Subject: Two-station winding machine for fan motor stators

Hello,

We equip fan motor factories and need a dual-station machine that winds the coils of two stators at once. We expect to place about 120 a year. Today one operator tends one slow winder and threads the wire again by hand for every core.

The core is fixed: 172 mm across, 16 mm high, 2.3 kg, with 12 teeth 20 mm wide. Its slots open outward through mouths 3 mm wide and reach in to a radius of 60 mm. It has a 26 mm bore and three 18 mm holes on a 68 mm circle, and comes with its insulation fitted. The wire is enamelled copper, 0.2 to 0.7 mm, at a pull of up to 15 N. In the thinner wires we need 300 turns a tooth and 35 finished cores an hour from the machine. The enamel must not be scratched. After the last tooth the lead has to be cut, and the supply end kept ready for the next core.

The operator stands and loads by hand, so the cores should sit between 800 and 1000 mm above the floor. Ready to run, the machine must stay within 1500 mm wide, 1200 mm deep and 1800 mm high, and weigh no more than 600 kg. Each place has a 230 V single-phase 16 A socket and air at 6 bar.

Snipped wire ends get everywhere in these halls and must not reach drives or guides. Wherever no fixed guard stands between hands and moving parts, the distances of ISO 13855 apply.

The builder will be a normal special-machinery firm. It has its own machining, fabrication and fitting shops, and the usual outside suppliers of castings, forgings, mouldings, extrusions, sheet work, gears, heat treatment, grinding, coatings and catalogue parts.

Please send us your proposal.

Regards,
Purchasing, winding equipment

## Design

All sizes are in millimetres.

**What 35 cores an hour asks of the spindles**

1. **Speed: 1500 rpm.** A core has 12 × 300 = 3600 turns. Two cores at a time allow 206 s a cycle. At 1500 rpm the turns take 144 s, which leaves about 60 s for indexing, cutting and loading.

2. **Wire load: 20 N.** The brief asks for 15 N. I size for 20, the top of a stock tensioner's range. Two wires on a nozzle radius of 83 need 2 × 20 × 0.083 = 3.3 N m, or 520 W at full speed.

**Getting wire through a 3 mm mouth**

3. **A flyer, not a needle.** A needle would run up and down inside the slots, at least 30 for this core, 25 times a second. Its peak acceleration would be 0.015 × 157² = 370 m/s². A flyer only turns. It lays the wire round a polished head, from which the wire slides into the two slots beside a tooth.

4. **The head stays upright inside the turning flyer.** A bracket from outside would cross the wire's path. Instead, a fixed 44-tooth pulley drives a 20-tooth one on a lay shaft in the flyer, and a second 20:44 stage drives the head. The two ratios cancel, so the head doesn't turn.

5. **Nose and side guides close the wrong ways in.** The tooth's shoe is 41.5 wide between mouths, so a sprung nose 43 wide covers it. Curved side guides cover the neighbouring teeth. Head, nose and guides are hardened tool steel, because the wire rubs on them.

6. **The carriage lays the turns.** Its feed from 2 to 20 takes the head's lips from radius 60 to 78, along the tooth. A ball screw of 5 lead drives it, and its full travel of 100 also clears the core for cutting. It approaches a new core with 100 N at most, so a badly seated core stops it.

**Two stations on shared drives**

7. **One servo turns both flyers.** Two servos would need a second drive and safe-stop channel, yet both heads share one carriage and must stop at the same angle for the cut. One 1 kW servo through a 24:60 belt gives 6.1 N m against the 3.3 needed. A 36:36 belt links the spindles.

8. **Stations 520 apart.** Each side guide reaches 246 from its station's centre, which leaves about 27 between the inner two.

9. **Cores lie flat on vertical mandrels.** On a horizontal mandrel the operator would have to hold 2.3 kg while it latched. Here the core drops over a 25.95 post and a diamond pin of 17.95, and ball plungers keep it down. The pin's two narrow lands allow for error in the holes' pitch. One 400 W servo with a 20:1 gearbox indexes both mandrels. The cores sit 897 above the floor.

**The lead between two cores**

10. **Cutters come from above.** Cutters on the table would stand where the guides and hands go. Raised, the jaws' undersides are at 1046 and the post's top at 981, so a core 20 high with its insulation passes over the post with 45 to spare. Two guided cylinders lower the beam by 100 and 25. The mandrel turns the lead into the jaw. A rubber pad grips the supply end before the knife cuts, and holds it for the next core.

**Hands, wire ends and weight**

11. **An open front with a light curtain.** A sliding door would be opened and shut about 18 times an hour. At the drive's peak of 26.6 N m the flyers, 0.0123 kg m² with pulleys and rotor, stop in 0.0123 × 157 / 26.6 = 73 ms. With 20 ms of response ISO 13855 asks for 186, and the beams stand 283 before the nozzles. The touch screen hangs above a clear canopy, outside the field.

12. **A 20 steel table on a welded tube cabinet.** The plate weighs about 1.2 × 1.0 × 0.02 × 7850 = 188 kg. A 40 plate would add as much again and take the 480 kg estimate past 600.

13. **Wire ends are kept out.** Lip seals close the mandrels' holes, sliding aprons floor the guides' windows, and a screen travels with the carriage.

**Making 120 a year**

No casting or moulding tools: shapes come from bar, plate, sheet and profile.

- Cabinet and hood: sawn tube and laser-cut sheet, welded and powder coated.
- Table and carriage: steel plate, milled all over on a portal machine.
- Housings: milled 6061, with both bearing seats bored in one pass.
- Spindles and mandrels: turned 42CrMo4, with the fitting diameters ground.
- Wire faces: milled O1, hardened and polished, with rounded edges.
- Guards: sawn 6063 slot profile, routed or hot-bent polycarbonate, folded sheet.
- Bought: servos and drives, gearbox, ball screw, rails, bearings, belts, cylinders, valves, tensioners, ceramic rollers, light curtain, guard locks and controls.

**Order of assembly**

1. Weld and coat the cabinet; fit feet, drives and valves.
2. Fit guide slide, index units and their belt guard to the table; bolt it down.
3. Mount rails, ball screw and carriage. Build the spindles aside, set them on, then add flyers and heads.
4. Fit mandrels, crossbar, arms and side guides.
5. Add the hood with its controls, then the overhead cutters.
6. Add guard, curtain, screen and covers, with hoses and cables as access allows; test earthing and stops.

**Check against the brief**

- 35 cores an hour: about 40 estimated; to be tested.
- Wire pull of 15 N: met; the drive covers 20 N on both wires.
- Wire from 0.2 to 0.7, unscratched enamel, lead cut and held: to be tested.
- Loading height: met, 897.
- Size: met as drawn, 1311 × 1051 × 1624 against 1500 × 1200 × 1800, measured over the air unit, door handle, tensioner arms and post caps. The wire spools aren't in the model yet; their stand must keep within the same limits.
- 600 kg: 480 estimated; to be weighed.
- Supply: 16 A not shown. 2050 W / 230 V = 8.9 A leaves out the drives' losses and power factor, so the current must be worked out from their data sheets before release. The cylinders are sized for 6 bar.
- Wire ends kept out: to be tested.
- ISO 13855, flyers: 283 against 186 on worked stopping times; to be measured.
- ISO 13855, overhead beam: 212 against 180, on an estimated 70 ms stop; to be measured.
- ISO 13855, carriage: not shown. The head's lips come within 245 of the beams, so it must stop in 245 / 2 − 20 = 102 ms; its stopping time must be worked out, then measured.
- ISO 13855, cores' rims: not shown; 101 against the least distance of 100. That leaves the mandrels 101 / 2 − 20 = 30 ms to stop; their stopping time must be worked out, then measured. One millimetre is thin, so the curtain's position must be checked on every machine.
- ISO 13855, guide slide: missed. Its posts are only 55 behind the beams. They move 10, and their windows leave at least 26 before and behind them, so they shouldn't trap a finger. The risk assessment must confirm that, and before release a fixed cover that still lets cores be loaded must be added over all parts of the slide that lie within the cylinders' 180 of the beams.
- ISO 13855, flyers after a drive fault: missed. There is no mechanical brake, so they coast; the side doors stay locked, but the front has only the curtain. Before release the flyers' drive needs a spring-applied brake that closes whenever the curtain trips and, its delay included, stops them in 283 / 2 − 20 = 121 ms. Its rotor adds inertia, so the 73 ms must be worked out again. The model still lacks both this brake and the fixed cover over the guide slide.

Trade-offs I accept:

- Shared drives mean that a fault at one station stops both.
- After an index belt change both mandrels must be set to their teeth again.

design.py (build123d, millimetres) builds the pieces and their assembly, and ends with product, the parts list, where each made piece names the folder of its shop programs. Part 1 of 9:

FILE: design.py
"""Dual-station flyer winder for outward-slotted fan stators."""
import math
from functools import cache

from build123d import *


def pm(size, middle=0):
    return (middle - size, middle + size)


def grid(xs, ys, zs):
    xs, ys, zs = [v if isinstance(v, (tuple, list)) else (v,) for v in (xs, ys, zs)]
    return [(x, y, z) for x in xs for y in ys for z in zs]


def level(points, z):
    return [(p[0], p[1], z) for p in points]


def spread(centres, pattern):
    """A pattern of points about each centre."""
    return [(x + u, y + v, z + w) for x, y, z in centres for u, v, w in pattern]


def circle_of(diameter, z, angles=(45, 135, 225, 315)):
    return [(diameter / 2 * math.cos(math.radians(a)), diameter / 2 * math.sin(math.radians(a)), z) for a in angles]


def pitch_radius(pitch, teeth):
    return pitch * teeth / (2 * math.pi)


def belt_centres(pitch, first, second, length):
    r1, r2 = pitch_radius(pitch, first), pitch_radius(pitch, second)
    free = length - math.pi * (r1 + r2)
    return (free + math.sqrt(free ** 2 - 8 * (r1 - r2) ** 2)) / 4


def belt_spans(wheels):
    """wheels: (x, y, pitch radius) clockwise, the radius negative for an idler on the belt's back. For each: the angle at which the belt leaves it, the free run, and the wrap on the next."""
    nexts, leaves, runs = wheels[1:] + wheels[:1], [], []
    for (x1, y1, r1), (x2, y2, r2) in zip(wheels, nexts):
        apart = math.hypot(x2 - x1, y2 - y1)
        leaves.append(math.atan2(y2 - y1, x2 - x1) + math.acos((r1 - r2) / apart))
        runs.append(math.sqrt(apart ** 2 - (r1 - r2) ** 2))
    wraps = [abs(r) * ((a - b) * math.copysign(1, r) % math.tau) for a, b, (x, y, r) in zip(leaves, leaves[1:] + leaves[:1], nexts)]
    return list(zip(leaves, runs, wraps))


@cache
def belt_wheels(belt, idler_x=None):
    """The two pulleys; a belt from station to station also has an idler, set in from -y until it is taut."""
    pitch, first, second, length = belt
    pulleys = [(0, 0, pitch_radius(pitch, first)), (2 * STATION_X if idler_x else belt_centres(*belt), 0, pitch_radius(pitch, second))]
    if not idler_x:
        return pulleys
    radius = IDLER_D / 2 + BELTS[pitch][-1]
    slack, tight = -pulleys[0][2] - radius, 0
    while tight - slack > 1e-6:
        y = (slack + tight) / 2
        wheels = pulleys + [(idler_x, y, -radius)]
        slack, tight = (y, tight) if sum(run + wrap for leave, run, wrap in belt_spans(wheels)) < length else (slack, y)
    return wheels


# ---------------------------------------------------------------- sizes

UP, DOWN, LEFT, RIGHT, FRONT, BACK = (0, 0, 1), (0, 0, -1), (-1, 0, 0), (1, 0, 0), (0, -1, 0), (0, 1, 0)
SIDES, HANDS = (-1, 1), ("left", "right")

# Screws by thread size
PITCH = {3: 0.5, 4: 0.7, 5: 0.8, 6: 1, 8: 1.25, 10: 1.5, 12: 1.75, 20: 2.5}
TAP_DRILL = {3: 2.5, 4: 3.3, 5: 4.2, 6: 5, 8: 6.8, 10: 8.5, 12: 10.2, 20: 17.5}
CLEAR = {3: 3.4, 4: 4.5, 5: 5.5, 6: 6.6, 8: 9, 10: 11}
COUNTERBORE = {4: (8, 4.5), 5: (10, 5.5), 6: (11, 6.5), 8: (15, 9), 10: (18, 11)}
CAP_HEAD = {3: (5.5, 2.5), 4: (7, 3), 5: (8.5, 4), 6: (10, 5), 8: (13, 6), 10: (16, 8)}  # ISO 4762: head, key
BUTTON_HEAD = {3: (5.7, 1.65, 2), 4: (7.6, 2.2, 2.5), 5: (9.5, 2.75, 3), 6: (10.5, 3.3, 4), 8: (14, 4.4, 5)}  # ISO 7380: head, height, key
HEXAGON_HEAD = {6: (10, 4), 8: (13, 5.3)}  # ISO 4017: flats, height
BEARINGS = {"6206": (30, 62, 16, 40.2), "6002": (15, 32, 9, 20.4), "608": (8, 22, 7, 12.5)}  # bore, outside, width, inner ring
G18, G18_PITCH, G14, G14_PITCH = 9.73, 0.907, 13.16, 1.337  # ISO 228 pipe threads
DOWEL_D, DOWEL_DEPTH, DOWEL_SEAT, ROLLER_PIN_HOLE = 6, 9, 5.97, 2.98  # ISO 2338 pins, and the holes that they are pressed into
DOWEL_SLOT_L = 8  # the second dowel of a pair stands in a slot, so their distance may be 1 off
RIVET_WALL, RIVET_HOLE, RIVET_THREAD = 2.5, {4: 6, 5: 7}, {4: (4, 9), 5: (4.5, 10.5)}  # flush rivet nuts in sheet and tube: the thickest wall, the hole, and how deep the thread starts and ends

# Grease nipples, DIN 71412
NIPPLE_M, NIPPLE_DEEP, NIPPLE_BEAD, NIPPLE_HOLE = 6, 5.5, 6.5, 16  # thread, its length, the bead that the coupler grips, and the hole that the coupler passes
NIPPLES = {"A": (7, 3, 0, 3, 0), "C": (9, 12.5, 90, 8, 4.5)}  # hexagon, its height; the head's lean, where its axis leaves the thread's, and how far out it starts

# Weld stud M6 x 16, ISO 13918 PT
WELD_STUD_M = 6  # thread, major diameter
WELD_STUD_PITCH = 1  # thread pitch
WELD_STUD_L = 16  # length from the sheet, flange included
WELD_STUD_FLANGE = 7.5  # flange diameter
WELD_STUD_H = 1  # flange thickness, 0.7 to 1.4

# Main sizes; y = 0 is the guard's front face
HALF_W = 600
REAR_Y = 800
TABLE_Z, TABLE_T, TABLE_FRONT = 800, 20, -200
UNDER_Z = TABLE_Z - TABLE_T
STATION_X, MANDREL_Y, AXIS_Z = 260, 100, 905
STATIONS = (-STATION_X, STATION_X)
SHEET = 1.5
ROOT_R = 0.5  # inside corners of hardened pieces
EDGE_BREAK = 0.3  # cut edges that a hand meets

# Travels
FEED_TRAVEL, GUIDE_TRAVEL, NOSE_TRAVEL = 100, 10, 22  # the core pushes the nose in by 21 at most
LIFT_TRAVEL, DIP_TRAVEL = 100, 25
CUT_TRAVEL = 10  # the cylinder's end cap stops the blade, so jaw and leg bear only the cut and the pad, 340 N
LAY_FEEDS = (2, 20)  # the lips run along the whole tooth, from radius 60 to 78, and the carriage stays 2 off its buffer
CUT_FLYER, CUT_INDEX = 55, (-90, -220)  # with the carriage back, these angles bring the lead beside the jaw, then draw it to the end of the notch

# Cabinet
CABINET_FRONT, LEG_Z, LEG_W, TUBE = -90, 120, 100, 50
LEG_X = HALF_W - LEG_W / 2
LEG_YS = (CABINET_FRONT + TUBE / 2, REAR_Y - TUBE / 2)
OPENING_X = HALF_W - LEG_W
FOOT_PLATE_T, CAP_PLATE_T, FOOT_D = 20, 10, 150
TOP_RAIL_H, LOW_RAIL_Z = 120, 155
RAIL_ZS = (LOW_RAIL_Z, UNDER_Z - TUBE / 2)
SIDE_SPAN = REAR_Y - CABINET_FRONT - 2 * TUBE
MIDDLE_Y, MIDDLE_Z = (CABINET_FRONT + REAR_Y) / 2, sum(RAIL_ZS) / 2
CROSS_RAIL_Y = 425
COVER_SCREW_XS = (-450, 0, 450)
VENT_CUT, FAN_AT, OUTLET_AT = 124, (-330, 300), (330, 610)
DOOR_W, DOOR_H, DOOR_T, DOOR_Z, DOOR_GAP = 990, 474, 20, 420, 3
DOOR_PIN_X, DOOR_PIN_Y = 485, CABINET_FRONT + DOOR_T / 2
DOOR_AJAR, DOOR_SWING = 1.5, 111
LATCH_X, LATCH_Z, LATCH_W, LATCH_H, LATCH_TRAVEL = -382, 406, 58, 84, 10
LATCH_GRIP = 24  # door and stop, with 1 for folding and paint
DOOR_STOP_W, DOOR_STOP_T, DOOR_SENSOR_AT = 35, 3, (-480, 600)
BUTTON_CABLE_AT, LEAD_HOLE = (420, 755), 20  # x and z in the front rail
DRIVE_PLATE_X, DRIVE_PLATE_W, DRIVE_Z = -200, 360, 500
DRIVE_PLATE_SCREW_XS = pm(DRIVE_PLATE_W / 2 - 20)
BIG_DRIVE_X, SMALL_DRIVE_XS = -90, (10, 90)
BIG_DRIVE_HOLES, SMALL_DRIVE_HOLES = [(-29, 78, 0), (29, -78, 0)], grid(0, pm(78), 0)
DRIVE_SCREWS = [(BIG_DRIVE_X + x, y) for x, y, z in BIG_DRIVE_HOLES] + [(x, y) for x in SMALL_DRIVE_XS for _, y, z in SMALL_DRIVE_HOLES]
SIDE_X, SIDE_H = HALF_W - 4, RAIL_ZS[1] - LOW_RAIL_Z - TUBE
AIR_SET_AT, AIR_HOLE_AT, VALVES_AT = (670, 520), (476, 520), (270, 480)  # y and z in the left side
AIR_OUTLET_X, DUMP_L, DUMP_COIL_XS, DUMP_COIL_TOP = 47, 64, (14, 54), 50  # the dump valve follows the air set
DUMP_HOLES, DUMP_SOCKET = grid(sum(DUMP_COIL_XS) / 2, pm(24), 0), (DUMP_COIL_XS[1], DUMP_COIL_TOP + 4, 30)
AIR_SET_SCREWS = grid(0, pm(24), 0) + spread([(AIR_OUTLET_X, 0, 0)], DUMP_HOLES)
DUMP_LEAD_AT = (AIR_SET_AT[0] - AIR_OUTLET_X - DUMP_SOCKET[0], 635)  # y and z in the left side
VALVE_XS, VALVE_PORT_ZS, VALVE_HOLE = (-40, -20, 0, 20, 40), (30, 46), 66
ISLAND_SUPPLY, ISLAND_EXHAUSTS = (66, 16, 14), grid(40, pm(12), 0)  # the silencers stand out through the cabinet's side
ISLAND_BUS, ISLAND_POWER, ISLAND_INPUTS = (-118, 0, 30), (-118, -36, 30), grid((-102, -84), 34, (24, 44))
DRIVE_MAINS_Z, DRIVE_BUS_ZS, DRIVE_STO_ZS = 70, (100, 130), (40, 65)  # sockets in a drive's ends: mains, bus in and out, safe stop in and out

# Hood: carriage bay below, control box above
HOOD_Y, HOOD_Z, HOOD_TOP_T, HOOD_LEG_W = 350, 1235, 2, 120
HOOD_OPENING_X = HALF_W - HOOD_LEG_W
HOOD_SPAN, HOOD_MIDDLE_Y = REAR_Y - HOOD_Y - 2 * TUBE, (HOOD_Y + REAR_Y) / 2
HOOD_RAIL_Z = HOOD_Z - HOOD_TOP_T - TUBE / 2
LINTEL_Z, LINTEL_H, SHELF_Z = 1015, 70, 1021
PANEL_RAIL_D = 20
HOOD_FOOT_X, HOOD_SCREW_YS = 572, pm(135, HOOD_MIDDLE_Y)
PANEL_ZS, PANEL_SCREW_ZS = (1065, 1208), (1073, 1200)
BREAKER_X, BREAKER_Z, BREAKER_W, BREAKER_SCREW = 200, 1132, 72, 52
GROMMET_AT, GROMMET_HOLE = (340, 432), 50
MOTOR_HOLE_AT, SIGNAL_HOLE_AT, MAINS_HOLE_AT = (-390, 718), (-490, 718), (490, 718)
HOOD_COVER_X, BOX_COVER_ZS, BAY_COVER_ZS = HALF_W - TUBE / 2, (1025, 1200), (830, 970)  # rows of screws
ISOLATOR_AT, INLET_AT = (640, 1110), (715, 1070)  # y and z in the right side
CONTROL_X, CONTROL_Y, CONTROL_W, DIN_Z = -50, 470, 420, 1100
DEVICE_WIDTHS, END_CLAMP_W = (130, 45, 40, 45, 75), 10  # controller, safety controller, supply, contactor, terminals
CONTROL_SCREW_XS, CONTROL_FOOT_HOLE, DIN_FACE, DIN_GAP = pm(CONTROL_W / 2 - 20), 24, 5.5, 2
# Sockets and wire entries in the fronts of the rail devices: x, y, depth, ways, pitch
CONTROLLER_SOCKETS = {"controller supply": (45, -20, 70, 3, 3.81), "start input": (20, 20, 70, 2, 3.81), "island link": (-5, 20, 70, 3, 3.81)}
SAFETY_SOCKETS = {name: (0, 16 * n, 115, ways, 3.81) for n, (name, ways) in enumerate((("safety supply", 8), ("safe outputs", 8), ("stop inputs", 8), ("door inputs", 10), ("curtain and air", 11)), -2)}
SUPPLY_ENTRIES = {"supply out": (0, -45, 113, 4, 5), "supply in": (0, 45, 113, 3, 5)}
CONTACTOR_ENTRIES = {"contactor in": (7, -34, 68, 2, 14), "contactor out": (7, 34, 68, 2, 14), "coil": (-8, -15, 97, 4, 5)}
TERMINAL_ENTRIES = {name: (x, y, 40, 3, 5) for name, (x, y, z) in zip(  # five sets of L, N and PE; the first is fused
    ("to supply", "to fan", "from contactor", "to flyer", "table bond", "to feed", "cabinet bond", "to index", "to contactor", "from breaker"), grid((-30, -15, 0, 15, 30), pm(16), 0))}
BUS_SOCKET, CONTROLLER_TOP_SOCKETS = (-40, 20, DIN_FACE + 70), grid((45, 15), -50, 45)
BREAKER_H, BREAKER_POLE, BREAKER_ENTRY_Z, ISOLATOR_POLE, ISOLATOR_ENTRY_Z = 85, 18, 16, 14, -42
DUCT_XS, DUCT_Y, DUCT_L, DUCT_W, DUCT_H, DUCT_SCREW_XS = pm(200), 715, 380, 60, 50, pm(160)
SIGNAL_GAPS, MAINS_GAPS = [(-14, 34), (86, 154)], [(-154, -66)]  # fingers broken out of the ducts
EARTH_STUDS = {  # what each one is welded to, where, and which way it points
    "inlet": ("Hood right side-1", (SIDE_X - SHEET, INLET_AT[0], 1150), LEFT), "hood": ("Hood lintel-1", (260, HOOD_Y + PANEL_RAIL_D, 1045), BACK),
    "cabinet": ("Cabinet right side-1", (SIDE_X - SHEET, 700, 520), LEFT),
    "leg": ("Leg-3", (LEG_X - 20, CABINET_FRONT + TUBE, 600), BACK), "door": ("Cabinet door-1", (430, CABINET_FRONT + SHEET, 500), BACK),
    "lintel": ("Hood lintel-1", (-380, HOOD_Y + PANEL_RAIL_D, 1045), BACK), "panel": ("Breaker panel-1", (-300, HOOD_Y, 1135), BACK),
    "rear leg": ("Leg-4", (LEG_X - 35, REAR_Y - TUBE, 400), FRONT), "cover": ("Cabinet cover-1", (430, REAR_Y, 325), FRONT)}
LUG_T, LOCK_WASHER_T = 0.7, 0.7  # ring terminals
BAR_Y, BAR_Z, BAR, BAR_HALF, BAR_POST_X, TENSIONER_X = 775, 1303, 30, 450, 410, 320

# Guard
GUARD_Z, PROFILE, POST_W = 1620, 30, 60
GUARD_X, POST_X = HALF_W - POST_W, HALF_W - POST_W / 2
INNER_SLOT_X, OUTER_SLOT_X = pm(PROFILE / 2, POST_X)
HEAD_Z, ROOF_RAIL_Z = GUARD_Z - PROFILE, GUARD_Z - PROFILE / 2
MID_POST_Y, REAR_POST_Y = 333, 555
DOORWAY_Y, GUARD_BACK_Y = MID_POST_Y - PROFILE / 2, REAR_POST_Y - PROFILE / 2
SLOT_MOUTH, SLOT_LIP, SLOT_W, SLOT_DEPTH = 8.2, 2.2, 16.5, 9  # slot B8
KEY_HOLE = 6.5
SILL_SCREWS = [(-PROFILE / 2, 100), (PROFILE / 2, 250)]  # across the sill, and y
SIDE_DOOR_YS, SIDE_DOOR_ZS = (PROFILE + 5, DOORWAY_Y - 3), (TABLE_Z + PROFILE + 5, HEAD_Z - 5)
SIDE_DOOR_W, SIDE_DOOR_H = SIDE_DOOR_YS[1] - SIDE_DOOR_YS[0], SIDE_DOOR_ZS[1] - SIDE_DOOR_ZS[0]
STILE_YS = pm((SIDE_DOOR_W - PROFILE) / 2, sum(SIDE_DOOR_YS) / 2)
DOOR_RAIL_ZS = pm((SIDE_DOOR_H - PROFILE) / 2, sum(SIDE_DOOR_ZS) / 2)
HINGE_Y, HINGE_RISE, HINGE_ZS = DOORWAY_Y - 1.5, 7, (980, 1440)
HINGE_HOLE, SIDE_DOOR_SWING = MID_POST_Y - HINGE_Y, 172
HANDLE_Z, HANDLE_SPAN, HANDLE_RISE = 1205, 96, 42
PANE_T, DOOR_PANE_T, PANE_GRIP, HOLDER_HOLE = 5, 8, 8.3, 11
ROOF_HOLDER_YS, ROOF_HOLDER_X = (150, 460), 400
REAR_HOLDER_X, REAR_HOLDER_Z, SIDE_HOLDER_Y, SIDE_HOLDER_ZS = 370, 1275, 385, (1305, 1440)
LOCK_Y, LOCK_SIZE, LOCK_HOLE, LOCK_SOCKET = 226, (20, 120, 40), 48, (0, -64, 14)  # guard locks on the sills
TONGUE_HOLE, TONGUE_PLATE_T, TONGUE_L, TONGUE_Z = 17, 4, 16, DOOR_RAIL_ZS[0] - TABLE_Z - PROFILE  # their tongues on the doors
POST_STRIP_W = 18

# Touch screen
SCREEN_BOX_W, SCREEN_BOX_H, SCREEN_BOX_D = 495, 196, 95
SCREEN_X, SCREEN_Z = GUARD_X - SCREEN_BOX_W / 2, HEAD_Z - SCREEN_BOX_H / 2
BEZEL_W, BEZEL_H, DISPLAY_W, DISPLAY_H = 392, 142, 300, 84
SCREEN_BOX_SCREW_X, SCREEN_BOX_SIDE_SCREW = 170, -50
PANEL_CLAMPS = grid(pm(140), pm(BEZEL_H / 2 - 8), 0)
SCREEN_CABLE_X, SCREEN_CABLE_Y = 28, 55

# The light curtain stands on two clear wings, 101 before the cores' rims. Its field ends under a clear canopy, so the touch screen lies outside it
WING_T, WING_FRONT, WING_SCREW_ZS, WING_WASHER = 8, -91, (900, 1120, 1340), (6.4, 18, 1.6)
CANOPY_Z = HEAD_Z - SCREEN_BOX_H - PANE_T
CANOPY_SCREWS, CANOPY_RELIEF, FRONT_HOLDER_XS = grid(pm(SCREEN_BOX_SCREW_X, SCREEN_X), 18, CANOPY_Z + PANE_T), 6, (-470, -20)
CURTAIN_W, CURTAIN_D, CURTAIN_BEAM_Y, CURTAIN_FIELD = 18, 22, -87, (820, 1385)  # a core that lies on the table stays under the field
CURTAIN_X, CURTAIN_Y = GUARD_X - WING_T - CURTAIN_W / 2, WING_FRONT + CURTAIN_D / 2
CURTAIN_SCREW_ZS, CURTAIN_LEAD_Z = (870, 1340), 835

# Servo motors: bolt circle, hole, spigot, flange thickness, shaft, shaft length, key, length
SERVOS = {80: (90, 6.6, 70, 8, 19, 35, 6, 112), 60: (70, 5.5, 50, 7.5, 14, 30, 5, 100)}
# Profile rails: width, height, hole, counterbore, its depth; blocks: height, gap, width, length, holes along, across, thread, its depth
RAILS = {20: (20, 17.5, 6, 9.5, 8.5), 15: (15, 15, 4.5, 7.5, 5.3)}
BLOCKS = {20: (30, 4.6, 44, 77.5, 36, 32, 5, 6), 15: (28, 4.3, 34, 61.4, 26, 26, 4, 5)}
RAIL_PITCH, GREASE_PORTS = 60, {20: 32, 15: 25}  # a block takes its grease from above, so far from its middle
# Compact cylinders, ISO 21287: square, length, hole square, thread, rod, rod thread, rod out when in
COMPACTS = {32: (47, 54, 32.5, 6, 12, 8, 7), 50: (66, 55, 46.5, 8, 16, 10, 8)}
THROTTLE_MOUTH = (0, 24, 12)
PILOT_REACH, PILOT_ZS = 16, (6, 17)  # a check throttle's pilot inlet, and the outlet that pilots its partner
SWITCH_GROOVES = {32: Pos(23.5, 0, 0), 50: Location((16, -33, 0), -90)}  # where a compact cylinder takes its reed switch
# Round-tooth belts by pitch: width, pitch line to land, tooth depth, tooth width, back
BELTS = {5: (15, 0.57, 2.0, 3.0, 1.17), 3: (9, 0.38, 1.1, 1.8, 0.85)}
PULLEY_L, PULLEY_MID, RING_L = 28, 18, 13
KEYS = {19: (6, 6, 3.5, 2.8), 20: (6, 6, 3.5, 2.8), 25: (8, 7, 4, 3.3)}  # DIN 6885 by shaft: width, height, depth in shaft, in hub
LINK_TEETH = 36  # the two long belts have 5 to spare for fitting, which their idlers take up
LINK_BELT, MOTOR_BELT, HEAD_BELT = (5, LINK_TEETH, LINK_TEETH, 1225), (5, 24, 60, 635), (3, 44, 20, 225)  # pitch, two pulleys' teeth, length
IDLER_D, IDLER_Z, IDLER_BRACKET_T, IDLER_SLOT, IDLER_SCREW_X, IDLER_FLATS = 42, 39, 12, 73, 12, (18, 30)
IDLER_TAKE_UP, IDLER_BRACKET_L = 42, 106  # from clear of the belt to taut on one that is 1.5 over its length
SENSOR_HOLE, SENSOR_L, SENSOR_GAP, SENSOR_PLATE_T, CAM_D, CAM_W = 8.5, 40, 1, 4, 62, 10  # M8 home sensors
CAM_NOTCH, CAM_NOTCH_Y = 12, -1 - CAM_D / 2

# Table
KNOB_X, KNOB_Y = 383, -160
BUTTON_X, STOP_Y, START_Y, BUTTON_HOLE, MUSHROOM_D = 520, -125, -174, 30.5, 60
HOSE_HOLE_AT, TABLE_HOLE = (-500, 295), 45
CHAIN_HOLE_AT = (-440, 503)
TABLE_HOLES, TABLE_LEAD_HOLES = [HOSE_HOLE_AT, MOTOR_HOLE_AT, SIGNAL_HOLE_AT, MAINS_HOLE_AT, CHAIN_HOLE_AT], grid(pm(522), 100, 0)
TABLE_CORNERS = [(-HALF_W, TABLE_FRONT, 15), (HALF_W, TABLE_FRONT, 15), (HALF_W, REAR_Y, 4), (-HALF_W, REAR_Y, 4)]
TABLE_CHAMFER, BUTTON_RECESS, BUTTON_PANEL_T = 1.5, 44, 5
LIFTING_HOLES, TABLE_EARTH_AT = grid(pm(POST_X), (60, HOOD_MIDDLE_Y), 0), (480, 640)

# Index units and mandrels
HOUSING_Z, INDEX_BEARING_ZS, INDEX_PULLEY_Z, INDEX_THREAD_Z, INDEX_END_Z = 680, (684, 760), 672, 632, 608
INDEX_SCREWS, INDEX_DOWELS, INDEX_FLANGE_T, CAP_CIRCLE = grid(pm(51), pm(26), 0), grid(pm(51), 0, 0), 16, 71
SLEEVE_D, INDEX_CAM_L, INDEX_IDLER_X = 38, 22, 90
INDEX_KEYSEAT, INDEX_FLAT = (20, INDEX_PULLEY_Z - PULLEY_L / 2 - INDEX_END_Z, 20), pm(4, INDEX_THREAD_Z - 6 - INDEX_END_Z)
INDEX_SENSOR_Z, INDEX_IDLER_Z = INDEX_THREAD_Z - INDEX_CAM_L + CAM_W / 2, INDEX_PULLEY_Z - PULLEY_MID + 9 + IDLER_Z
COUPLING_Z, GEARBOX_Z, GEARBOX_L, GEARBOX_RATIO = 561, 546, 98, 20
HANGER_SCREW_X, HANGER_SCREW_ZS = 32, (GEARBOX_Z + 6, 705, 740)
COLLAR_Z, COLLAR_H, COLLAR_D, COLLAR_SCREW_Y = 805, 46, 66, -23
COLLAR_SCREW_ZS = pm(COLLAR_H / 4, COLLAR_H / 2)
COLLAR_SLIT, COLLAR_RELIEF_Y, COLLAR_SEAT_X = 2, 23, -12
CORE_D, CORE_H, CORE_TEETH, CORE_AT = 172, 16, 12, (310, -113)
SEAT_Z, SEAT_D, POST_D, POST_TOP, DRIVE_PIN_D, DRIVE_PIN_R = AXIS_Z - CORE_H / 2, 116, 26, 981, 18, 34
SEAT_T, WAIST_D = 8, 52
WAIST_R, UNDERCUT_W = 3, 3
CORE_PLAY, POST_RELIEF = 0.05, 0.3  # post and pin are ground under the core's holes, which leaves it 0.08 degrees each way; above the core the post is thinner
DRIVE_PIN_H, DRIVE_PIN_TIP, DRIVE_PIN_CONE = 14, 8, 5  # a diamond pin, whose cone gathers a core that is 8 degrees off
DRIVE_PIN_FLATS = {0: 16, 45: 14.6, 135: 14.6}  # across each pair, by its angle; they leave two lands 3 wide, so the holes' pitch may be 0.17 off
SHAFT_TOP = COLLAR_Z + COLLAR_H / 2 - 1  # each mandrel is turned in its collar until a master core faces the nose, then clamped; the collar holds 70 N m
SEAL_SHAFT_D, SEAL_D, SEAL_W = 40, 72, 7  # DIN 3760, flush with the table
PLUNGER_Z = SEAT_Z + CORE_H + 1  # its ball lies over the core's upper edge

# Side guides and their slide
CROSSBAR_HALF, CROSSBAR_YS, CROSSBAR_ZS = 500, (-26, 9), (818, 848)
CROSSBAR_SUNK = 14  # depth of its counterbores
SLIDE_POST_X, SLIDE_POST_Y, SLIDE_FRONT, SLIDE_LIP_H = 255, -9, -32, 10
SLIDE_RAIL_X, SLIDE_RAIL_Y, SLIDE_RAIL_L, SLIDE_BLOCK_YS = 140, 50, 160, (5, 80)
SLIDE_Z, SLIDE_T, SLIDE_REAR, SLIDE_AXIS_Z = UNDER_Z - BLOCKS[15][0], 12, 100, 725
SLIDE_CYLINDER_Y = SLIDE_REAR + COMPACTS[32][6] + GUIDE_TRAVEL
SLIDE_BRACKET_Y = SLIDE_CYLINDER_Y + COMPACTS[32][1]
SLIDE_BRACKET_SCREWS = grid(pm(36), SLIDE_BRACKET_Y - 18, 0)
PIVOT_X, PIVOT_Y, PIVOT_D, ARM_W, ARM_T, ARM_ANGLE, ARM_REACH, ARM_SCREW_Y = 194, -1, 24, 54, 15, 10, 80, -19.5
ARM_Z = CROSSBAR_ZS[1] + ARM_T
GUIDE_R, GUIDE_APEX, GUIDE_ANGLE, GUIDE_T = 280, 85.5, 32, 6
GUIDE_TIP, GUIDE_TIP_H, GUIDE_PEAK, GUIDE_PEAK_H, TAIL_L, TAIL_H = 23, 10, 146, 54, 112, 30  # the tip covers the next tooth up to the slot's mouth
GUIDE_EDGE = 2.5  # the wire runs over tip and wing
GUIDE_WING = [(GUIDE_TIP, GUIDE_TIP_H + 2, 4), (GUIDE_PEAK, GUIDE_PEAK_H + 2, 5), (GUIDE_PEAK, TAIL_H, 4), (GUIDE_R, TAIL_H)]  # the upper half, seen from the front
GUIDE_RELIEF_X, GUIDE_RELIEF_H, GUIDE_RELIEF_DEPTH, GUIDE_RELIEF_SLOPE = 140, 22, 2, 4
TAIL_SCREW_Z, TAIL_SLOT_L = 20, 64
TAIL_T = GUIDE_T - 0.2  # its seat is ground flat after hardening
TAIL = Location((GUIDE_R * math.sin(math.radians(GUIDE_ANGLE)), GUIDE_APEX - GUIDE_R * (1 - math.cos(math.radians(GUIDE_ANGLE))), 0), -GUIDE_ANGLE)
TAIL_POST = (TAIL.inverse() * Location((PIVOT_X, PIVOT_Y - MANDREL_Y, 0), -ARM_ANGLE) * Pos(0, ARM_REACH)).position  # the arm's screw, seen from the tail's root
TAIL_SLOTS = grid(TAIL_POST.X + 12 - TAIL_SLOT_L / 2, pm(TAIL_SCREW_Z), 0)

# Feed axis, drawn fully forward
FEED_RAIL_X, FEED_RAIL_Y, FEED_RAIL_L, FEED_BLOCK_YS, RAIL_BED_H = 160, 530, 340, (412, 540), 22
CARRIAGE_Z, CARRIAGE_T, CARRIAGE_YS = TABLE_Z + RAIL_BED_H + BLOCKS[20][0], 12, (372, 580)
DECK_Z = CARRIAGE_Z + CARRIAGE_T
SCREW_Z, SCREW_Y, SCREW_L, SCREW_LEAD, NUT_Y, FEED_MOTOR_Y = TABLE_Z + 28, 540, 180, 5, 415, 650
NUT_ANGLES, NUT_BRACKET_SCREWS = (0, 45, 135, 180, 225, 315), grid(pm(51), pm(10, NUT_Y - 20), 0)
FREE_END_Y = SCREW_Y - SCREW_L - 4.5
SUPPORT_SCREWS = grid(pm(27), (FREE_END_Y, SCREW_Y + 8, SCREW_Y + 23), 0)
FEED_BRACKET_SCREWS = grid(pm(50), FEED_MOTOR_Y - 10, 0)
FEED_STOP_X, LUG_Y, STOP_T, PAD_T, STOP_HOLE = -230, 560, 20, 4, 14
FEED_STOP_YS = (LUG_Y - STOP_T - PAD_T, LUG_Y + FEED_TRAVEL + STOP_T + PAD_T)
FEED_SENSOR_X, FEED_SENSOR_Y, FEED_SENSOR_H, SENSOR_ANGLE_HOLES = FEED_STOP_X - 32, LUG_Y + FEED_TRAVEL - 8, 32, grid(pm(9), 22, 0)
RAIL_BED_DOWELS, NUT_PORT = grid(0, pm(120), 0), Rot(0, 0, 22.5) * Pos(29, 0, -5) * Rot(0, 90, 0)
NUT_NIPPLE = (NUT_PORT * Pos(0, 0, NIPPLES["C"][3])).position  # its head looks forward, through the nut's bracket and the hatch
HATCH_HALF, HATCH_SCREW_XS, BAY_SCREEN_XS = 190, (-182, -90, 90, 182), (205, 315)  # the bay screen's middle part, its screws, and those of an outer part
BAY_SCREEN_SCREW_XS = HATCH_SCREW_XS + tuple(side * x for side in SIDES for x in BAY_SCREEN_XS)
BAY_FOLD, BAFFLE_YS, BAFFLE_ZS = 15, (HOOD_Y + TUBE - 20, CARRIAGE_YS[0] + FEED_TRAVEL + 15), (TABLE_Z + 4, SHELF_Z - 2)
BAY_SCREEN_YS = (TABLE_Z + 3 - AXIS_Z, LINTEL_Z - 3 - AXIS_Z)
SCRAP_BAR_HALF, SCRAP_BAR_Y = 140, 337
TABLE_WINDOWS = [(pm(36, x), (-58, 44), 22) for x in pm(SLIDE_POST_X)]  # a finger has room before and behind the slide posts
APRON_HALF, APRON_YS, APRON_T, APRON_Z = 41, (-72, 47), 2, UNDER_Z + 0.6  # an apron on each post floors its window, and slides over the cabinet's rail
APRON_SCREWS, APRON_LEDGE = grid(pm(14), 22, 0), 29  # from the post's origin
APRON_RECESSES, APRON_RECESS_DEPTH = [(pm(APRON_HALF + 2, x), (APRON_YS[0] - 2, APRON_YS[1] + GUIDE_TRAVEL + 2), 11) for x in pm(SLIDE_POST_X)], 3  # under the table
MOTOR_RECESS, MOTOR_RECESS_DEPTH = (pm(38), (FEED_MOTOR_Y - 26, FEED_MOTOR_Y + 106), 11), 8  # clears the feed motor

# Winding spindles: places along y, and radii from their axis
LIP_Y, NOSE_Y, DISC_Y, HEAD_BEARING_Y, HEAD_PULLEY_Y, FLYER_Y, SUN_Y = 158, 165, 232, 236, 258, 284, 351
HEAD_W, HEAD_H, HEAD_EDGE, MOUTH_H, NOSE_T, NOSE_ROD, HEAD_SCREW, SPRING_SEAT_Y = 44, 84, 2, 40, 10, 13, 31, 214
LIP_ANGLE, LIP_R, HEAD_BLEND = 24, 2.5, 40  # steep enough for the wire to slide off from wherever the nozzle lays it
LIP_W, LIP_TAPER_L, LIP_TAPER_BLEND = 24, 16, 10  # the lips narrow to the lined tooth, 21.6 wide, but only ahead of the nose's back
NOSE_W, NOSE_H, NOSE_CORNER, NOSE_EDGE = 43, 28, 3, 0.5  # the nose covers the tooth's shoe, 41.5 wide, from one slot's mouth to the other
HEAD_SPIGOT_D = 31.97
MOUTH_FLOOR = NOSE_Y + NOSE_T + NOSE_TRAVEL - DISC_Y  # from the disc
NOSE_SPRING_D, NOSE_SPRING_WIRE, NOSE_POCKET_D, NOSE_STOP_Y = 9.8, 0.85, 10.5, NOSE_Y + NOSE_T + 30
DISC_D, DISC_T, FLYER_T, FLYER_W, FLYER_R = 128, 8, 20, 96, 96
FLYER_WAIST, FLYER_WINDOW = 16, 24
RING_BORE, RING_FLAT = 32, 15.3  # necks of the two large head pulleys, with flats for their set screws
NOZZLE_R, NOZZLE_Y, ROLLER_R = 83, 196, 9  # the nozzle clears the side guides, open or closed
NOZZLE_BORE_L = 58
THREADING_D, THREADING_L = 8, 110  # with the carriage back, this tube ends just before the spindle's eyelet
LAY_R = belt_centres(*HEAD_BELT)
LAY_BEARING_YS, LAY_FLOAT, LAY_SCREW_X = (287, 332), 0.2, 20
LAY_SET_SCREW_YS = (HEAD_PULLEY_Y + RING_L + 3.5, SUN_Y - 3.5)
LAY_HOUSING_D, LAY_END_R = 30, LAY_R + 19
LAY_SPIGOT_D, LAY_SLOT_W, LAY_TAKE_UP = 28, 5.3, 2  # the lay housing slides so far in the flyer, to fit and tension both head belts
WEIGHT_HALF, WEIGHT_RS, WEIGHT_H, WEIGHT_POCKET = 27, (46, LAY_END_R), 38, (32, 29)  # the pocket's width and depth
WEIGHT_SCREWS, WEIGHT_GRIP = grid(pm(LAY_SCREW_X), 72, 0), 30
FRONT_GUARD_ZS, FRONT_GUARD_LEG, FRONT_GUARD_SCREW_R, FRONT_GUARD_SCREW_ZS = (-37, -1), 60, 53, (-24, -8)  # from the flyer's front face
REAR_GUARD_YS, REAR_GUARD_T, REAR_GUARD_RADII, REAR_GUARD_TAIL = (LAY_BEARING_YS[1] + 10, SUN_Y + RING_L - 1), 3, (24, 13), 46
REAR_GUARD_SCREWS = grid(0, (36, 45), 0)
FORK_PIN, FORK_HOLES = 12, grid(pm(11), -1, 0)
INNER_ROLLER_Y = FLYER_Y + FLYER_T + FORK_PIN + 2 * ROLLER_R
SPINDLE_HOUSING_L, SPINDLE_BEARING_YS, PULLEY_YS, SPINDLE_END_Y = 130, (376, 482), (512, 540), 582
SPINDLE_KEYSEATS = [(20, FLYER_T / 2, 14)] + [(25, y + 13 - FLYER_Y, 20) for y in PULLEY_YS]  # shaft, middle, length
ROLLER_SLOT_W, ROLLER_SLOT_L, ROLLER_SLOT_FLOOR, ROLLER_RACE_D, WIRE_BORE = 7, 28, 3, 5, 8
SPINDLE_SCREWS, SPINDLE_DOWELS = grid(pm(52), (20, SPINDLE_HOUSING_L - 20), 0), grid(pm(52), SPINDLE_HOUSING_L / 2, 0)
HOUSING_HALF, HOUSING_FOOT_T, CAP_SLOT_L, LINK_IDLER_X = 42, 15, 10, -90
SENSOR_PLATE_HOLES, FLYER_SENSOR_Y, SENSOR_TONGUE_W = grid(pm(30), SPINDLE_HOUSING_L - 26, 0), PULLEY_YS[1] - CAM_W / 2, 28
SENSOR_PLATE_YS = (12, 118)  # from the housing's front
HOUSING_REAR_Y, LINK_IDLER_Y, SPINDLE_NUT_Y = CARRIAGE_YS[0] + SPINDLE_HOUSING_L, PULLEY_YS[1] + PULLEY_MID - 9 - IDLER_Z, PULLEY_YS[1] + PULLEY_L
FLYER_MOTOR_X, FLYER_MOTOR_Y = STATION_X - belt_centres(*MOTOR_BELT), 498
MOTOR_FOOT_XS, MOTOR_FOOT_L, MOTOR_FOOT_T, MOTOR_TAKE_UP = (42, 74), 26, 10, 16  # the motor plate's two slotted feet
MOTOR_FOOT_SCREWS = grid(pm(sum(MOTOR_FOOT_XS) / 2, FLYER_MOTOR_X), FLYER_MOTOR_Y - 15, DECK_Z + MOTOR_FOOT_T)
PULLEY_WINDOW = ((184, STATION_X + 40), (PULLEY_YS[0] + 4, PULLEY_YS[1] + 4))  # in the carriage, for the large pulley and its belt
PULLEY_WAY_HALF, PULLEY_WAY_DEPTH = 30, 8.6  # the pulley draws off rearward through this channel

# Belt guards: a plate behind the belts, and a tray on hexagon posts
BELT_PLATE_T, BELT_GUARD_HALF, CAP_CUT, POST_THREAD = 2.5, 322, 81, 10
SIGHT_SLOT, SIGHT_SLOT_XS = (50, 4), (-60, 0, 60)
INDEX_GUARD_YS, INDEX_POST_L, INDEX_GUARD_D = (22, 138), 40, 37
INDEX_TRAY_HALF, INDEX_END_HALF, INDEX_END_SLOT = 226, INDEX_GUARD_YS[1] - MANDREL_Y, 38  # the middle tray drops between cam and coupling, and the two ends draw off sideways
INDEX_END_HOLES = grid(50, pm(22), 0)  # outward from a shaft
INDEX_PLATE_SCREWS, INDEX_TRAY_POSTS = grid(pm(34), -34, 0), grid(pm(90), (36, 116), 0)
INDEX_GUARD_POSTS = [(side * (STATION_X + x), MANDREL_Y + y, 0) for side in SIDES for x, y, z in INDEX_END_HOLES] + INDEX_TRAY_POSTS
SPINDLE_GUARD_ZS, SPINDLE_POST_L, SPINDLE_GUARD_D, GUARD_LIP_HALF = (DECK_Z + 3, 1005), 70, 65, 140
SPINDLE_PLATE_SCREWS, SPINDLE_GUARD_POSTS = grid(pm(35), -35, 0), grid(pm(314), 21, 0) + grid(pm(150), -85, 0)  # from the spindles' height, downward
SENSOR_LEAD_AT, SENSOR_LEAD_HOLE = (-STATION_X, -86, 0), 12

# Drag chain 25 x 25 for the carriage's cables, its radius over ten times the thickest
CHAIN_INSIDE, CHAIN_OUTSIDE, CHAIN_PITCH, CHAIN_TURN = (25, 25), (37, 34), 50, 36  # a link turns so far against the next
CHAIN_PIN, CHAIN_CHEEK_X, CHAIN_PLAY, CHAIN_BAR_W, CHAIN_BUNDLE = 12, 15.5, 0.1, 12, 13
CHAIN_RELIEF = CHAIN_OUTSIDE[1] + 2
CHAIN_FLOOR_T, CHAIN_BRACKET_L, CHAIN_HOLES, CHAIN_TIE = 5, 41, grid(pm(7.5), -30, 0), (0, -50, 0)  # from an end bracket's pin
CHAIN_X, CHAIN_ANCHOR_Y, CHAIN_TRAY_T, CHAIN_TRAY_YS = CHAIN_HOLE_AT[0], 600, 2, (558, 690)
CHAIN_SEAT_ZS = (TABLE_Z + CHAIN_TRAY_T, AXIS_Z + HOUSING_HALF + SENSOR_PLATE_T)  # under the fixed and the moving end bracket
CHAIN_PINS = [Pos(CHAIN_X, CHAIN_ANCHOR_Y, CHAIN_SEAT_ZS[0] + CHAIN_OUTSIDE[1] / 2 + 0.5)]  # each with its link along y: one in the tray, five in the bend, two above
for bent in (1, 1, 1, 1, 1, 0, 0, 0):
    CHAIN_PINS.append(CHAIN_PINS[-1] * Pos(0, CHAIN_PITCH) * Rot(bent * CHAIN_TURN, 0, 0))
CHAIN_ENDS = [tuple(CHAIN_PINS[n].position) for n in (0, -1)]
CHAIN_SCREWS = [level(spread([pin], CHAIN_HOLES), z + CHAIN_FLOOR_T) for pin, z in zip(CHAIN_ENDS, CHAIN_SEAT_ZS)]

# Overhead unit
UPRIGHT_X, UPRIGHT_W, UPRIGHT_HOLE, PLATE_T = 442, 56, 15, 20
BRIDGE_FOOT_YS, BRIDGE_FOOT_H, BRIDGE_FOOT_SCREW_ZS = (305, 335), 205, (922, 977)
LOWER_UPRIGHT_Z, REACH_Z, UPPER_UPRIGHT_YS, PAD_Z = 860, 1082, (142, 167), 1277
UPPER_UPRIGHT_Y = sum(UPPER_UPRIGHT_YS) / 2
UPRIGHT_SLOTS, UPRIGHT_SLOT_DEPTH = grid(0, -PLATE_T, [z - 7 - LOWER_UPRIGHT_Z for z in BRIDGE_FOOT_SCREW_ZS]), 11
UPRIGHT_RECESS, UPRIGHT_WASHER = (46, 26), (10.5, 25, 4)  # DIN 7349 washers span the slots
LIFT_Y, BRIDGE_Z, BRIDGE_HALF, BRIDGE_WAIST = 160, 1292, 492, 415
BEAM_Z, BEAM_HALF, BEAM_YS = 1195, 408, (-35, 40)
ROD_X, ROD_D, ROD_TOP, BUSH_D, BUSH_TOP, BUSH_CIRCLE = 367, 35, 1530, 60, 1362, 74
BUSH_FLANGE_T, BUSH_NIPPLE, WIPER_D, WIPER_W, WIPER_H = 6, (0, BUSH_D / 2, 55), 43, 4, 6
WIPER_SEATS = [(WIPER_H - BUSH_FLANGE_T, DOWN), (BUSH_TOP - BRIDGE_Z - WIPER_H, UP)]
GUIDED_W, GUIDED_D, TOOL_PLATE_T, TOOL_GAP = 140, 64, 15, 5
LIFT_Z, LIFT_L, DIP_Z, DIP_L = 1339, 140, BEAM_Z + PLATE_T + TOOL_PLATE_T + TOOL_GAP, 76
SPACER_T = LIFT_Z - TOOL_GAP - TOOL_PLATE_T - DIP_Z - DIP_L
LIFT_PORTS, DIP_PORTS = [(-GUIDED_W / 2, 0, 123), (-GUIDED_W / 2, 20, 23)], [(-GUIDED_W / 2, -2, 45), (-GUIDED_W / 2, -20, 17)]
LIFT_HOLES, TIE_HOLES, TOOL_HOLES = grid(pm(30), GUIDED_D / 2, (25, 115)), grid(pm(30), pm(20), 0), grid(pm(58), pm(20), 0)
LIFT_GROOVE, REED_ZS = Pos(GUIDED_W / 2, -20, 0), (30, 130)
DIP_GROOVE = Location((45, GUIDED_D / 2, 0), 90)
STAND_TOP, STAND_SCREWS = 1495, grid(pm(45), GUIDED_D / 2 + 11, 0)

# Grippers, from the station's centre line
GRIP_X, GRIP_Y, GRIP_PLATE_T = 18, 165, 12
GRIP_TOP = BEAM_Z - GRIP_PLATE_T
GRIP_Z = GRIP_TOP - COMPACTS[50][1]
YOKE_Z, YOKE_T = GRIP_Z - COMPACTS[50][6], 14
ROD_END_M, ROD_END_PITCH, ROD_END_L, ROD_FLATS = 12, 1.25, 22, 13  # ISO 21287 male rod end
YOKE_SETTING, YOKE_RECESS = 2, 17  # turning the rod sets the blade so far up or down, and a nut locks it
LEG_XS, JAW_Y, JAW_T, BLADE_T = (-41, -16), 139, 14, 6
JAW_XS, JAW_ZS, ANVIL_Z, BLADE_XS = (10, 50), (1046, 1094), 1052, (29, 41)
JAW_GAP, JAW_THROAT_X, JAW_FLARES = 3.5, 42.5, (25, 45)  # a slot too narrow for a finger, and the lower and upper slope of its lead-in
JAW_SLOT_X, COVER_NOTCH_X, COVER_NOTCH_DROP = 26, 33, 0.5  # the cover's notch ends sooner than the jaw's slot, and holds the lead under the knife's middle
JAW_SCREW = (sum(LEG_XS) / 2, 1086)
JAW_TAIL_Z, JAW_DOWEL_ZS = 1153, (1100, 1145)  # two dowels in the jaw's tail take the cut's 23 N m
LEG_DOWELS, LEG_DOWEL_DEPTH = grid(JAW_SCREW[0], 0, [z - GRIP_TOP for z in JAW_DOWEL_ZS]), 7
COVER_SCREWS, BLADE_SCREW_XS = grid(22, (1068, 1084), 0), (-2, 34)
BLADE_ARM_H = 10
YOKE_LIP = YOKE_T - BLADE_ARM_H
KNIFE_T, KNIFE_BEVEL, KNIFE_OVERLAP = 2, 2, 0.8  # the knife shears past the anvil's front edge
KNIFE_GAP = 0.02  # between knife and anvil, with the blade pressed onto its guide's floor
GRIP_PAD, GRIP_PAD_SQUEEZE = (8, 10, BLADE_T - KNIFE_T), 1.2  # the pad behind it holds the supply end before the cut begins
GRIP_PAD_Y = KNIFE_OVERLAP - GRIP_PAD_SQUEEZE + GRIP_PAD[1] / 2
EDGE_Z = ANVIL_Z + CUT_TRAVEL - KNIFE_OVERLAP
BLADE_H = YOKE_Z - YOKE_LIP - EDGE_Z
BLADE_CHAMFER = 0.6
BLADE_OUTLINE = [(BLADE_XS[0], 0), (BLADE_XS[1], 0), (BLADE_XS[1], BLADE_H), (-12, BLADE_H), (-12, BLADE_H - BLADE_ARM_H), (BLADE_XS[0], BLADE_H - BLADE_ARM_H, 2)]
BLADE_REBATE = [(0, -KNIFE_T), (GRIP_PAD_Y + GRIP_PAD[1] / 2, -KNIFE_T, ROOT_R), (GRIP_PAD_Y + GRIP_PAD[1] / 2, -BLADE_T), (0, -BLADE_T)]

# Ties of hoses and cables
TIE_W, TIE_T, MOUNT_H, MOUNT_PITCH = 4.8, 1.2, 5, 140
BRIDGE_TIE_X, BRIDGE_END_TIE_X, BEAM_TIE_XS, BEAM_END_TIE_X, UPRIGHT_TIE_ZS, LOWER_TIE_Z = -315, -476, (76, -190), -335, (1195, 1120), 1020
PAIR_D, FOUR_D, EIGHT_D = 12, 15.5, 21.5  # bundles of 6 mm hoses, with their switch leads


# ---------------------------------------------------------------- features

def at(x=0, y=0, z=0, way=UP, turn=0):
    """A place whose z axis points along way."""
    return Plane((x, y, z), x_dir=BACK if way[0] else RIGHT, z_dir=way).location * Rot(0, 0, turn)

def facing(point, way, side):
    """A place whose z axis points along way and whose y axis points along side."""
    return Plane(point, x_dir=Vector(side).cross(Vector(way)), z_dir=way).location


def each(points, way=UP, turn=0):
    return [at(*p, way, turn) for p in points]


def on(bases, places):
    """Every place on every base."""
    bases, places = [v if isinstance(v, list) else [v] for v in (bases, places)]
    return [base * place for base in bases for place in places]


def block(xs, ys, zs, mode=Mode.ADD):
    with Locations((min(xs), min(ys), min(zs))):
        Box(*(abs(b - a) for a, b in (xs, ys, zs)), align=Align.MIN, mode=mode)


def notch(xs, ys, zs):
    block(xs, ys, zs, Mode.SUBTRACT)


def rounded(xs, ys, zs, radius, mode=Mode.ADD, plane=Plane.XY):
    """A block with round upright corners."""
    with BuildSketch(plane.offset(min(zs))) as outline:
        with Locations((sum(xs) / 2, sum(ys) / 2)):
            RectangleRounded(abs(xs[1] - xs[0]), abs(ys[1] - ys[0]), radius)
    extrude(outline.sketch, abs(zs[1] - zs[0]), mode=mode)


def pocket(xs, ys, zs, radius, plane=Plane.XY):
    rounded(xs, ys, zs, radius, Mode.SUBTRACT, plane)


def prism(corners, zs, plane=Plane.XY, mode=Mode.ADD):
    """An outline drawn on plane and extruded; a third number rounds that corner."""
    with BuildSketch(plane.offset(zs[0])) as outline:
        with BuildLine():
            Polyline(*[c[:2] for c in corners], close=True)
        make_face()
        for c in corners:
            if len(c) > 2:
                fillet(outline.vertices().sort_by_distance((*c[:2], 0))[0], c[2])
    extrude(outline.sketch, zs[1] - zs[0], dir=plane.z_dir, mode=mode)


def pear(first, second, zs, mode=Mode.ADD):
    """Two circles (y, radius) on the y axis, joined by their tangents."""
    (y1, r1), (y2, r2) = first, second
    lean = math.asin((r1 - r2) / (y2 - y1))
    near, far = [[(side * r * math.cos(lean), y + r * math.sin(lean)) for side in SIDES] for y, r in (first, second)]
    with BuildSketch(Plane.XY.offset(zs[0])) as outline:
        with BuildLine():
            ThreePointArc(near[0], (0, y1 - r1), near[1])
            Line(near[1], far[1])
            ThreePointArc(far[1], (0, y2 + r2), far[0])
            Line(far[0], near[0])
        make_face()
    extrude(outline.sketch, zs[1] - zs[0], dir=UP, mode=mode)


def slots(points, way, length, width, depth, turn=0):
    with BuildSketch(*[Plane(place) for place in each(points, way, turn)]) as outline:
        SlotOverall(length, width)
    extrude(outline.sketch, depth, dir=way, mode=Mode.SUBTRACT)


def break_edges(piece):
    """Chamfers all edges of the faces that look up or down."""
    chamfer(piece.faces().filter_by(Axis.Z).edges(), EDGE_BREAK)


def boss(points, way, diameter, length, mode=Mode.ADD):
    with Locations(*each(points, way)):
        Cylinder(diameter / 2, length, align=(Align.CENTER, Align.CENTER, Align.MIN), mode=mode)


def drill(points, way, diameter, depth):
    boss(points, way, diameter, depth, Mode.SUBTRACT)


def tap(points, way, size, depth):
    """Blind threads, whose core holes run on for three pitches."""
    drill(points, way, TAP_DRILL[size], depth + 3 * PITCH[size])
    drill(points, way, size, depth)


def dowel_holes(points, way, depth, turn=0):
    """A reamed hole for the first dowel, and for the second a slot that points at it."""
    drill(points[:1], way, DOWEL_D, depth)
    slots(points[1:], way, DOWEL_SLOT_L, DOWEL_D, depth, turn)


def grease_ways(points, way, depth):
    """Threads for M6 nipples, drilled on through to the blocks' ports."""
    drill(points, way, TAP_DRILL[6], depth)
    drill(points, way, 6, 7)


def counterbore(points, way, size, depth, sunk=None):
    """Clearance holes for cap screws whose heads lie under the face."""
    drill(points, way, CLEAR[size], depth)
    drill(points, way, COUNTERBORE[size][0], sunk or COUNTERBORE[size][1])


def turned(*profile, mode=Mode.ADD):
    """Revolves an outline of (diameter, z) about the z axis; a third number rounds that corner."""
    with BuildSketch(Plane.XZ) as outline:
        with BuildLine():
            Polyline((0, profile[0][1]), *[(c[0] / 2, c[1]) for c in profile], (0, profile[-1][1]), close=True)
        make_face()
        for c in profile:
            if len(c) > 2:
                fillet(outline.vertices().sort_by_distance((c[0] / 2, c[1], 0))[0], c[2])
    revolve(outline.sketch, Axis.Z, mode=mode)


def stepped(start, *steps, edge=0.5):
    """A shaft from z = start through steps of (diameter, up to z), with both ends chamfered."""
    profile, z = [], start
    for d, top in steps:
        profile, z = profile + [(d, z), (d, top)], top
    first, last = steps[0][0], steps[-1][0]
    turned((first - 2 * edge, start), (first, start + edge), *profile[1:-1], (last, z - edge), (last - 2 * edge, z))


def journals(start, *steps, edge=0.5):
    """As stepped, with a lead-in wherever a ring slides up onto a larger diameter."""
    sizes, profile, z = [0, *[d for d, top in steps], 0], [], start
    for n, (d, top) in enumerate(steps, 1):
        profile += [(d - 2 * edge, z), (d, z + edge)] if d > max(sizes[:n]) else [(d, z)]
        profile += [(d, top - edge), (d - 2 * edge, top)] if d > max(sizes[n + 1:]) else [(d, top)]
        z = top
    turned(*profile)


def bore(diameter, z0, z1):
    drill([(0, 0, z0)], UP, diameter, z1 - z0)


def seat(diameter, mouth, floor, edge=0.5):
    """A fitting bore along z, with a lead-in at its mouth."""
    turned((diameter + 2 * edge, mouth), (diameter, mouth + math.copysign(edge, floor - mouth)), (diameter, floor), mode=Mode.SUBTRACT)


def keyway(shaft, zs):
    notch(pm(KEYS[shaft][0] / 2), (0, shaft / 2 + KEYS[shaft][3]), zs)


def switch_groove(place, zs):
    """Round groove for a reed switch, in the face that looks along the place's x axis."""
    with Locations(place):
        notch(pm(2), pm(1.5), zs)
        drill([(-3, 0, zs[0])], UP, 4.2, zs[1] - zs[0])


def hexagon(flats, z0, z1, mode=Mode.ADD):
    with BuildSketch(Plane.XY.offset(z0)) as outline:
        RegularPolygon(flats / 2, 6, major_radius=False)
    extrude(outline.sketch, z1 - z0, mode=mode)


def tube(width, depth, zs, wall=2.5):
    """Rectangular steel tube along z."""
    rounded(pm(width / 2), pm(depth / 2), zs, 4)
    pocket(pm(width / 2 - wall), pm(depth / 2 - wall), zs, 4 - wall)


def tray(width, height, depth, t=SHEET, sides=True):
    """Sheet with its face on z = 0 and its edges folded down to -z, at an inside radius of one thickness."""
    folds = [(Plane.YZ, height / 2, width / 2 - 2 * t), (Plane.XZ, width / 2, height / 2 - 2 * t)]
    for plane, half, run in folds[:1 + sides]:
        prism([(-half, -depth), (-half, 0, 2 * t), (half, 0, 2 * t), (half, -depth), (half - t, -depth), (half - t, -t, t), (t - half, -t, t), (t - half, -depth)], pm(run), plane)


def barbs(half, xs, z):
    """Sprung catches on the sides y = -half and half, which snap in behind a sheet whose back is at z."""
    for side in SIDES:
        prism([(side * half, z), (side * (half + 0.6), z), (side * half, z - 5)], xs, Plane.YZ)


def angle_sheet(xs, foot, height, t):
    """Sheet folded square: a foot along +y on z = 0, and an upright on y = 0."""
    prism([(0, 0, 2 * t), (foot, 0), (foot, t), (t, t, t), (t, height), (0, height)], xs, Plane.YZ)


# ---------------------------------------------------------------- standard parts

@cache
def make_cap_screw(size, length):
    head, key = CAP_HEAD[size]
    with BuildPart() as screw:
        stepped(-length, (size, 0), (head, size), edge=size / 10)
        hexagon(key, 0.45 * size, size, Mode.SUBTRACT)
    return screw.part


@cache
def make_button_screw(size, length):
    head, height, key = BUTTON_HEAD[size]
    with BuildPart() as screw:
        with BuildSketch(Plane.XZ):
            with BuildLine():
                Polyline((0.65 * key, height), (0, height), (0, -length), (size / 2, -length), (size / 2, 0), (head / 2, 0), (head / 2, 0.15 * height))
                RadiusArc((head / 2, 0.15 * height), (0.65 * key, height), -0.6 * head)
            make_face()
        revolve(axis=Axis.Z)
        hexagon(key, 0.35 * height, height, Mode.SUBTRACT)
    return screw.part


@cache
def make_hexagon_bolt(size, length):
    flats, height = HEXAGON_HEAD[size]
    with BuildPart() as bolt:
        hexagon(flats, 0, height)
        boss([(0, 0, 0)], DOWN, size, length)
    return bolt.part


@cache
def make_set_screw(size, length):
    with BuildPart() as screw:
        turned((0.8 * size, -length), (size, 0.1 * size - length), (size, 0))
        hexagon(size / 2, -0.4 * size, 0, Mode.SUBTRACT)
    return screw.part


@cache
def make_nut(size, flats, height):
    with BuildPart() as nut:
        hexagon(flats, 0, height)
        turned((0.95 * flats, 0), (1.2 * flats, 0.07 * flats), (1.2 * flats, height - 0.07 * flats), (0.95 * flats, height), mode=Mode.INTERSECT)
        bore(size, 0, height)
    return nut.part


@cache
def make_ring(inside, outside, height, z=0):
    with BuildPart() as ring:
        boss([(0, 0, z)], UP, outside, height)
        bore(inside, z, z + height)
    return ring.part


def make_inner_ring(number):
    inside, outside, width, race = BEARINGS[number]
    return make_ring(inside, race, width)


def make_outer_ring(number):
    inside, outside, width, race = BEARINGS[number]
    return make_ring(race + 0.2, outside, width)


def make_key(width, height, length):
    """DIN 6885 A."""
    with BuildPart() as key:
        with BuildSketch():
            SlotOverall(length, width)
        extrude(amount=height)
        chamfer(key.faces().filter_by(Axis.Z).edges(), 0.3)
    return key.part
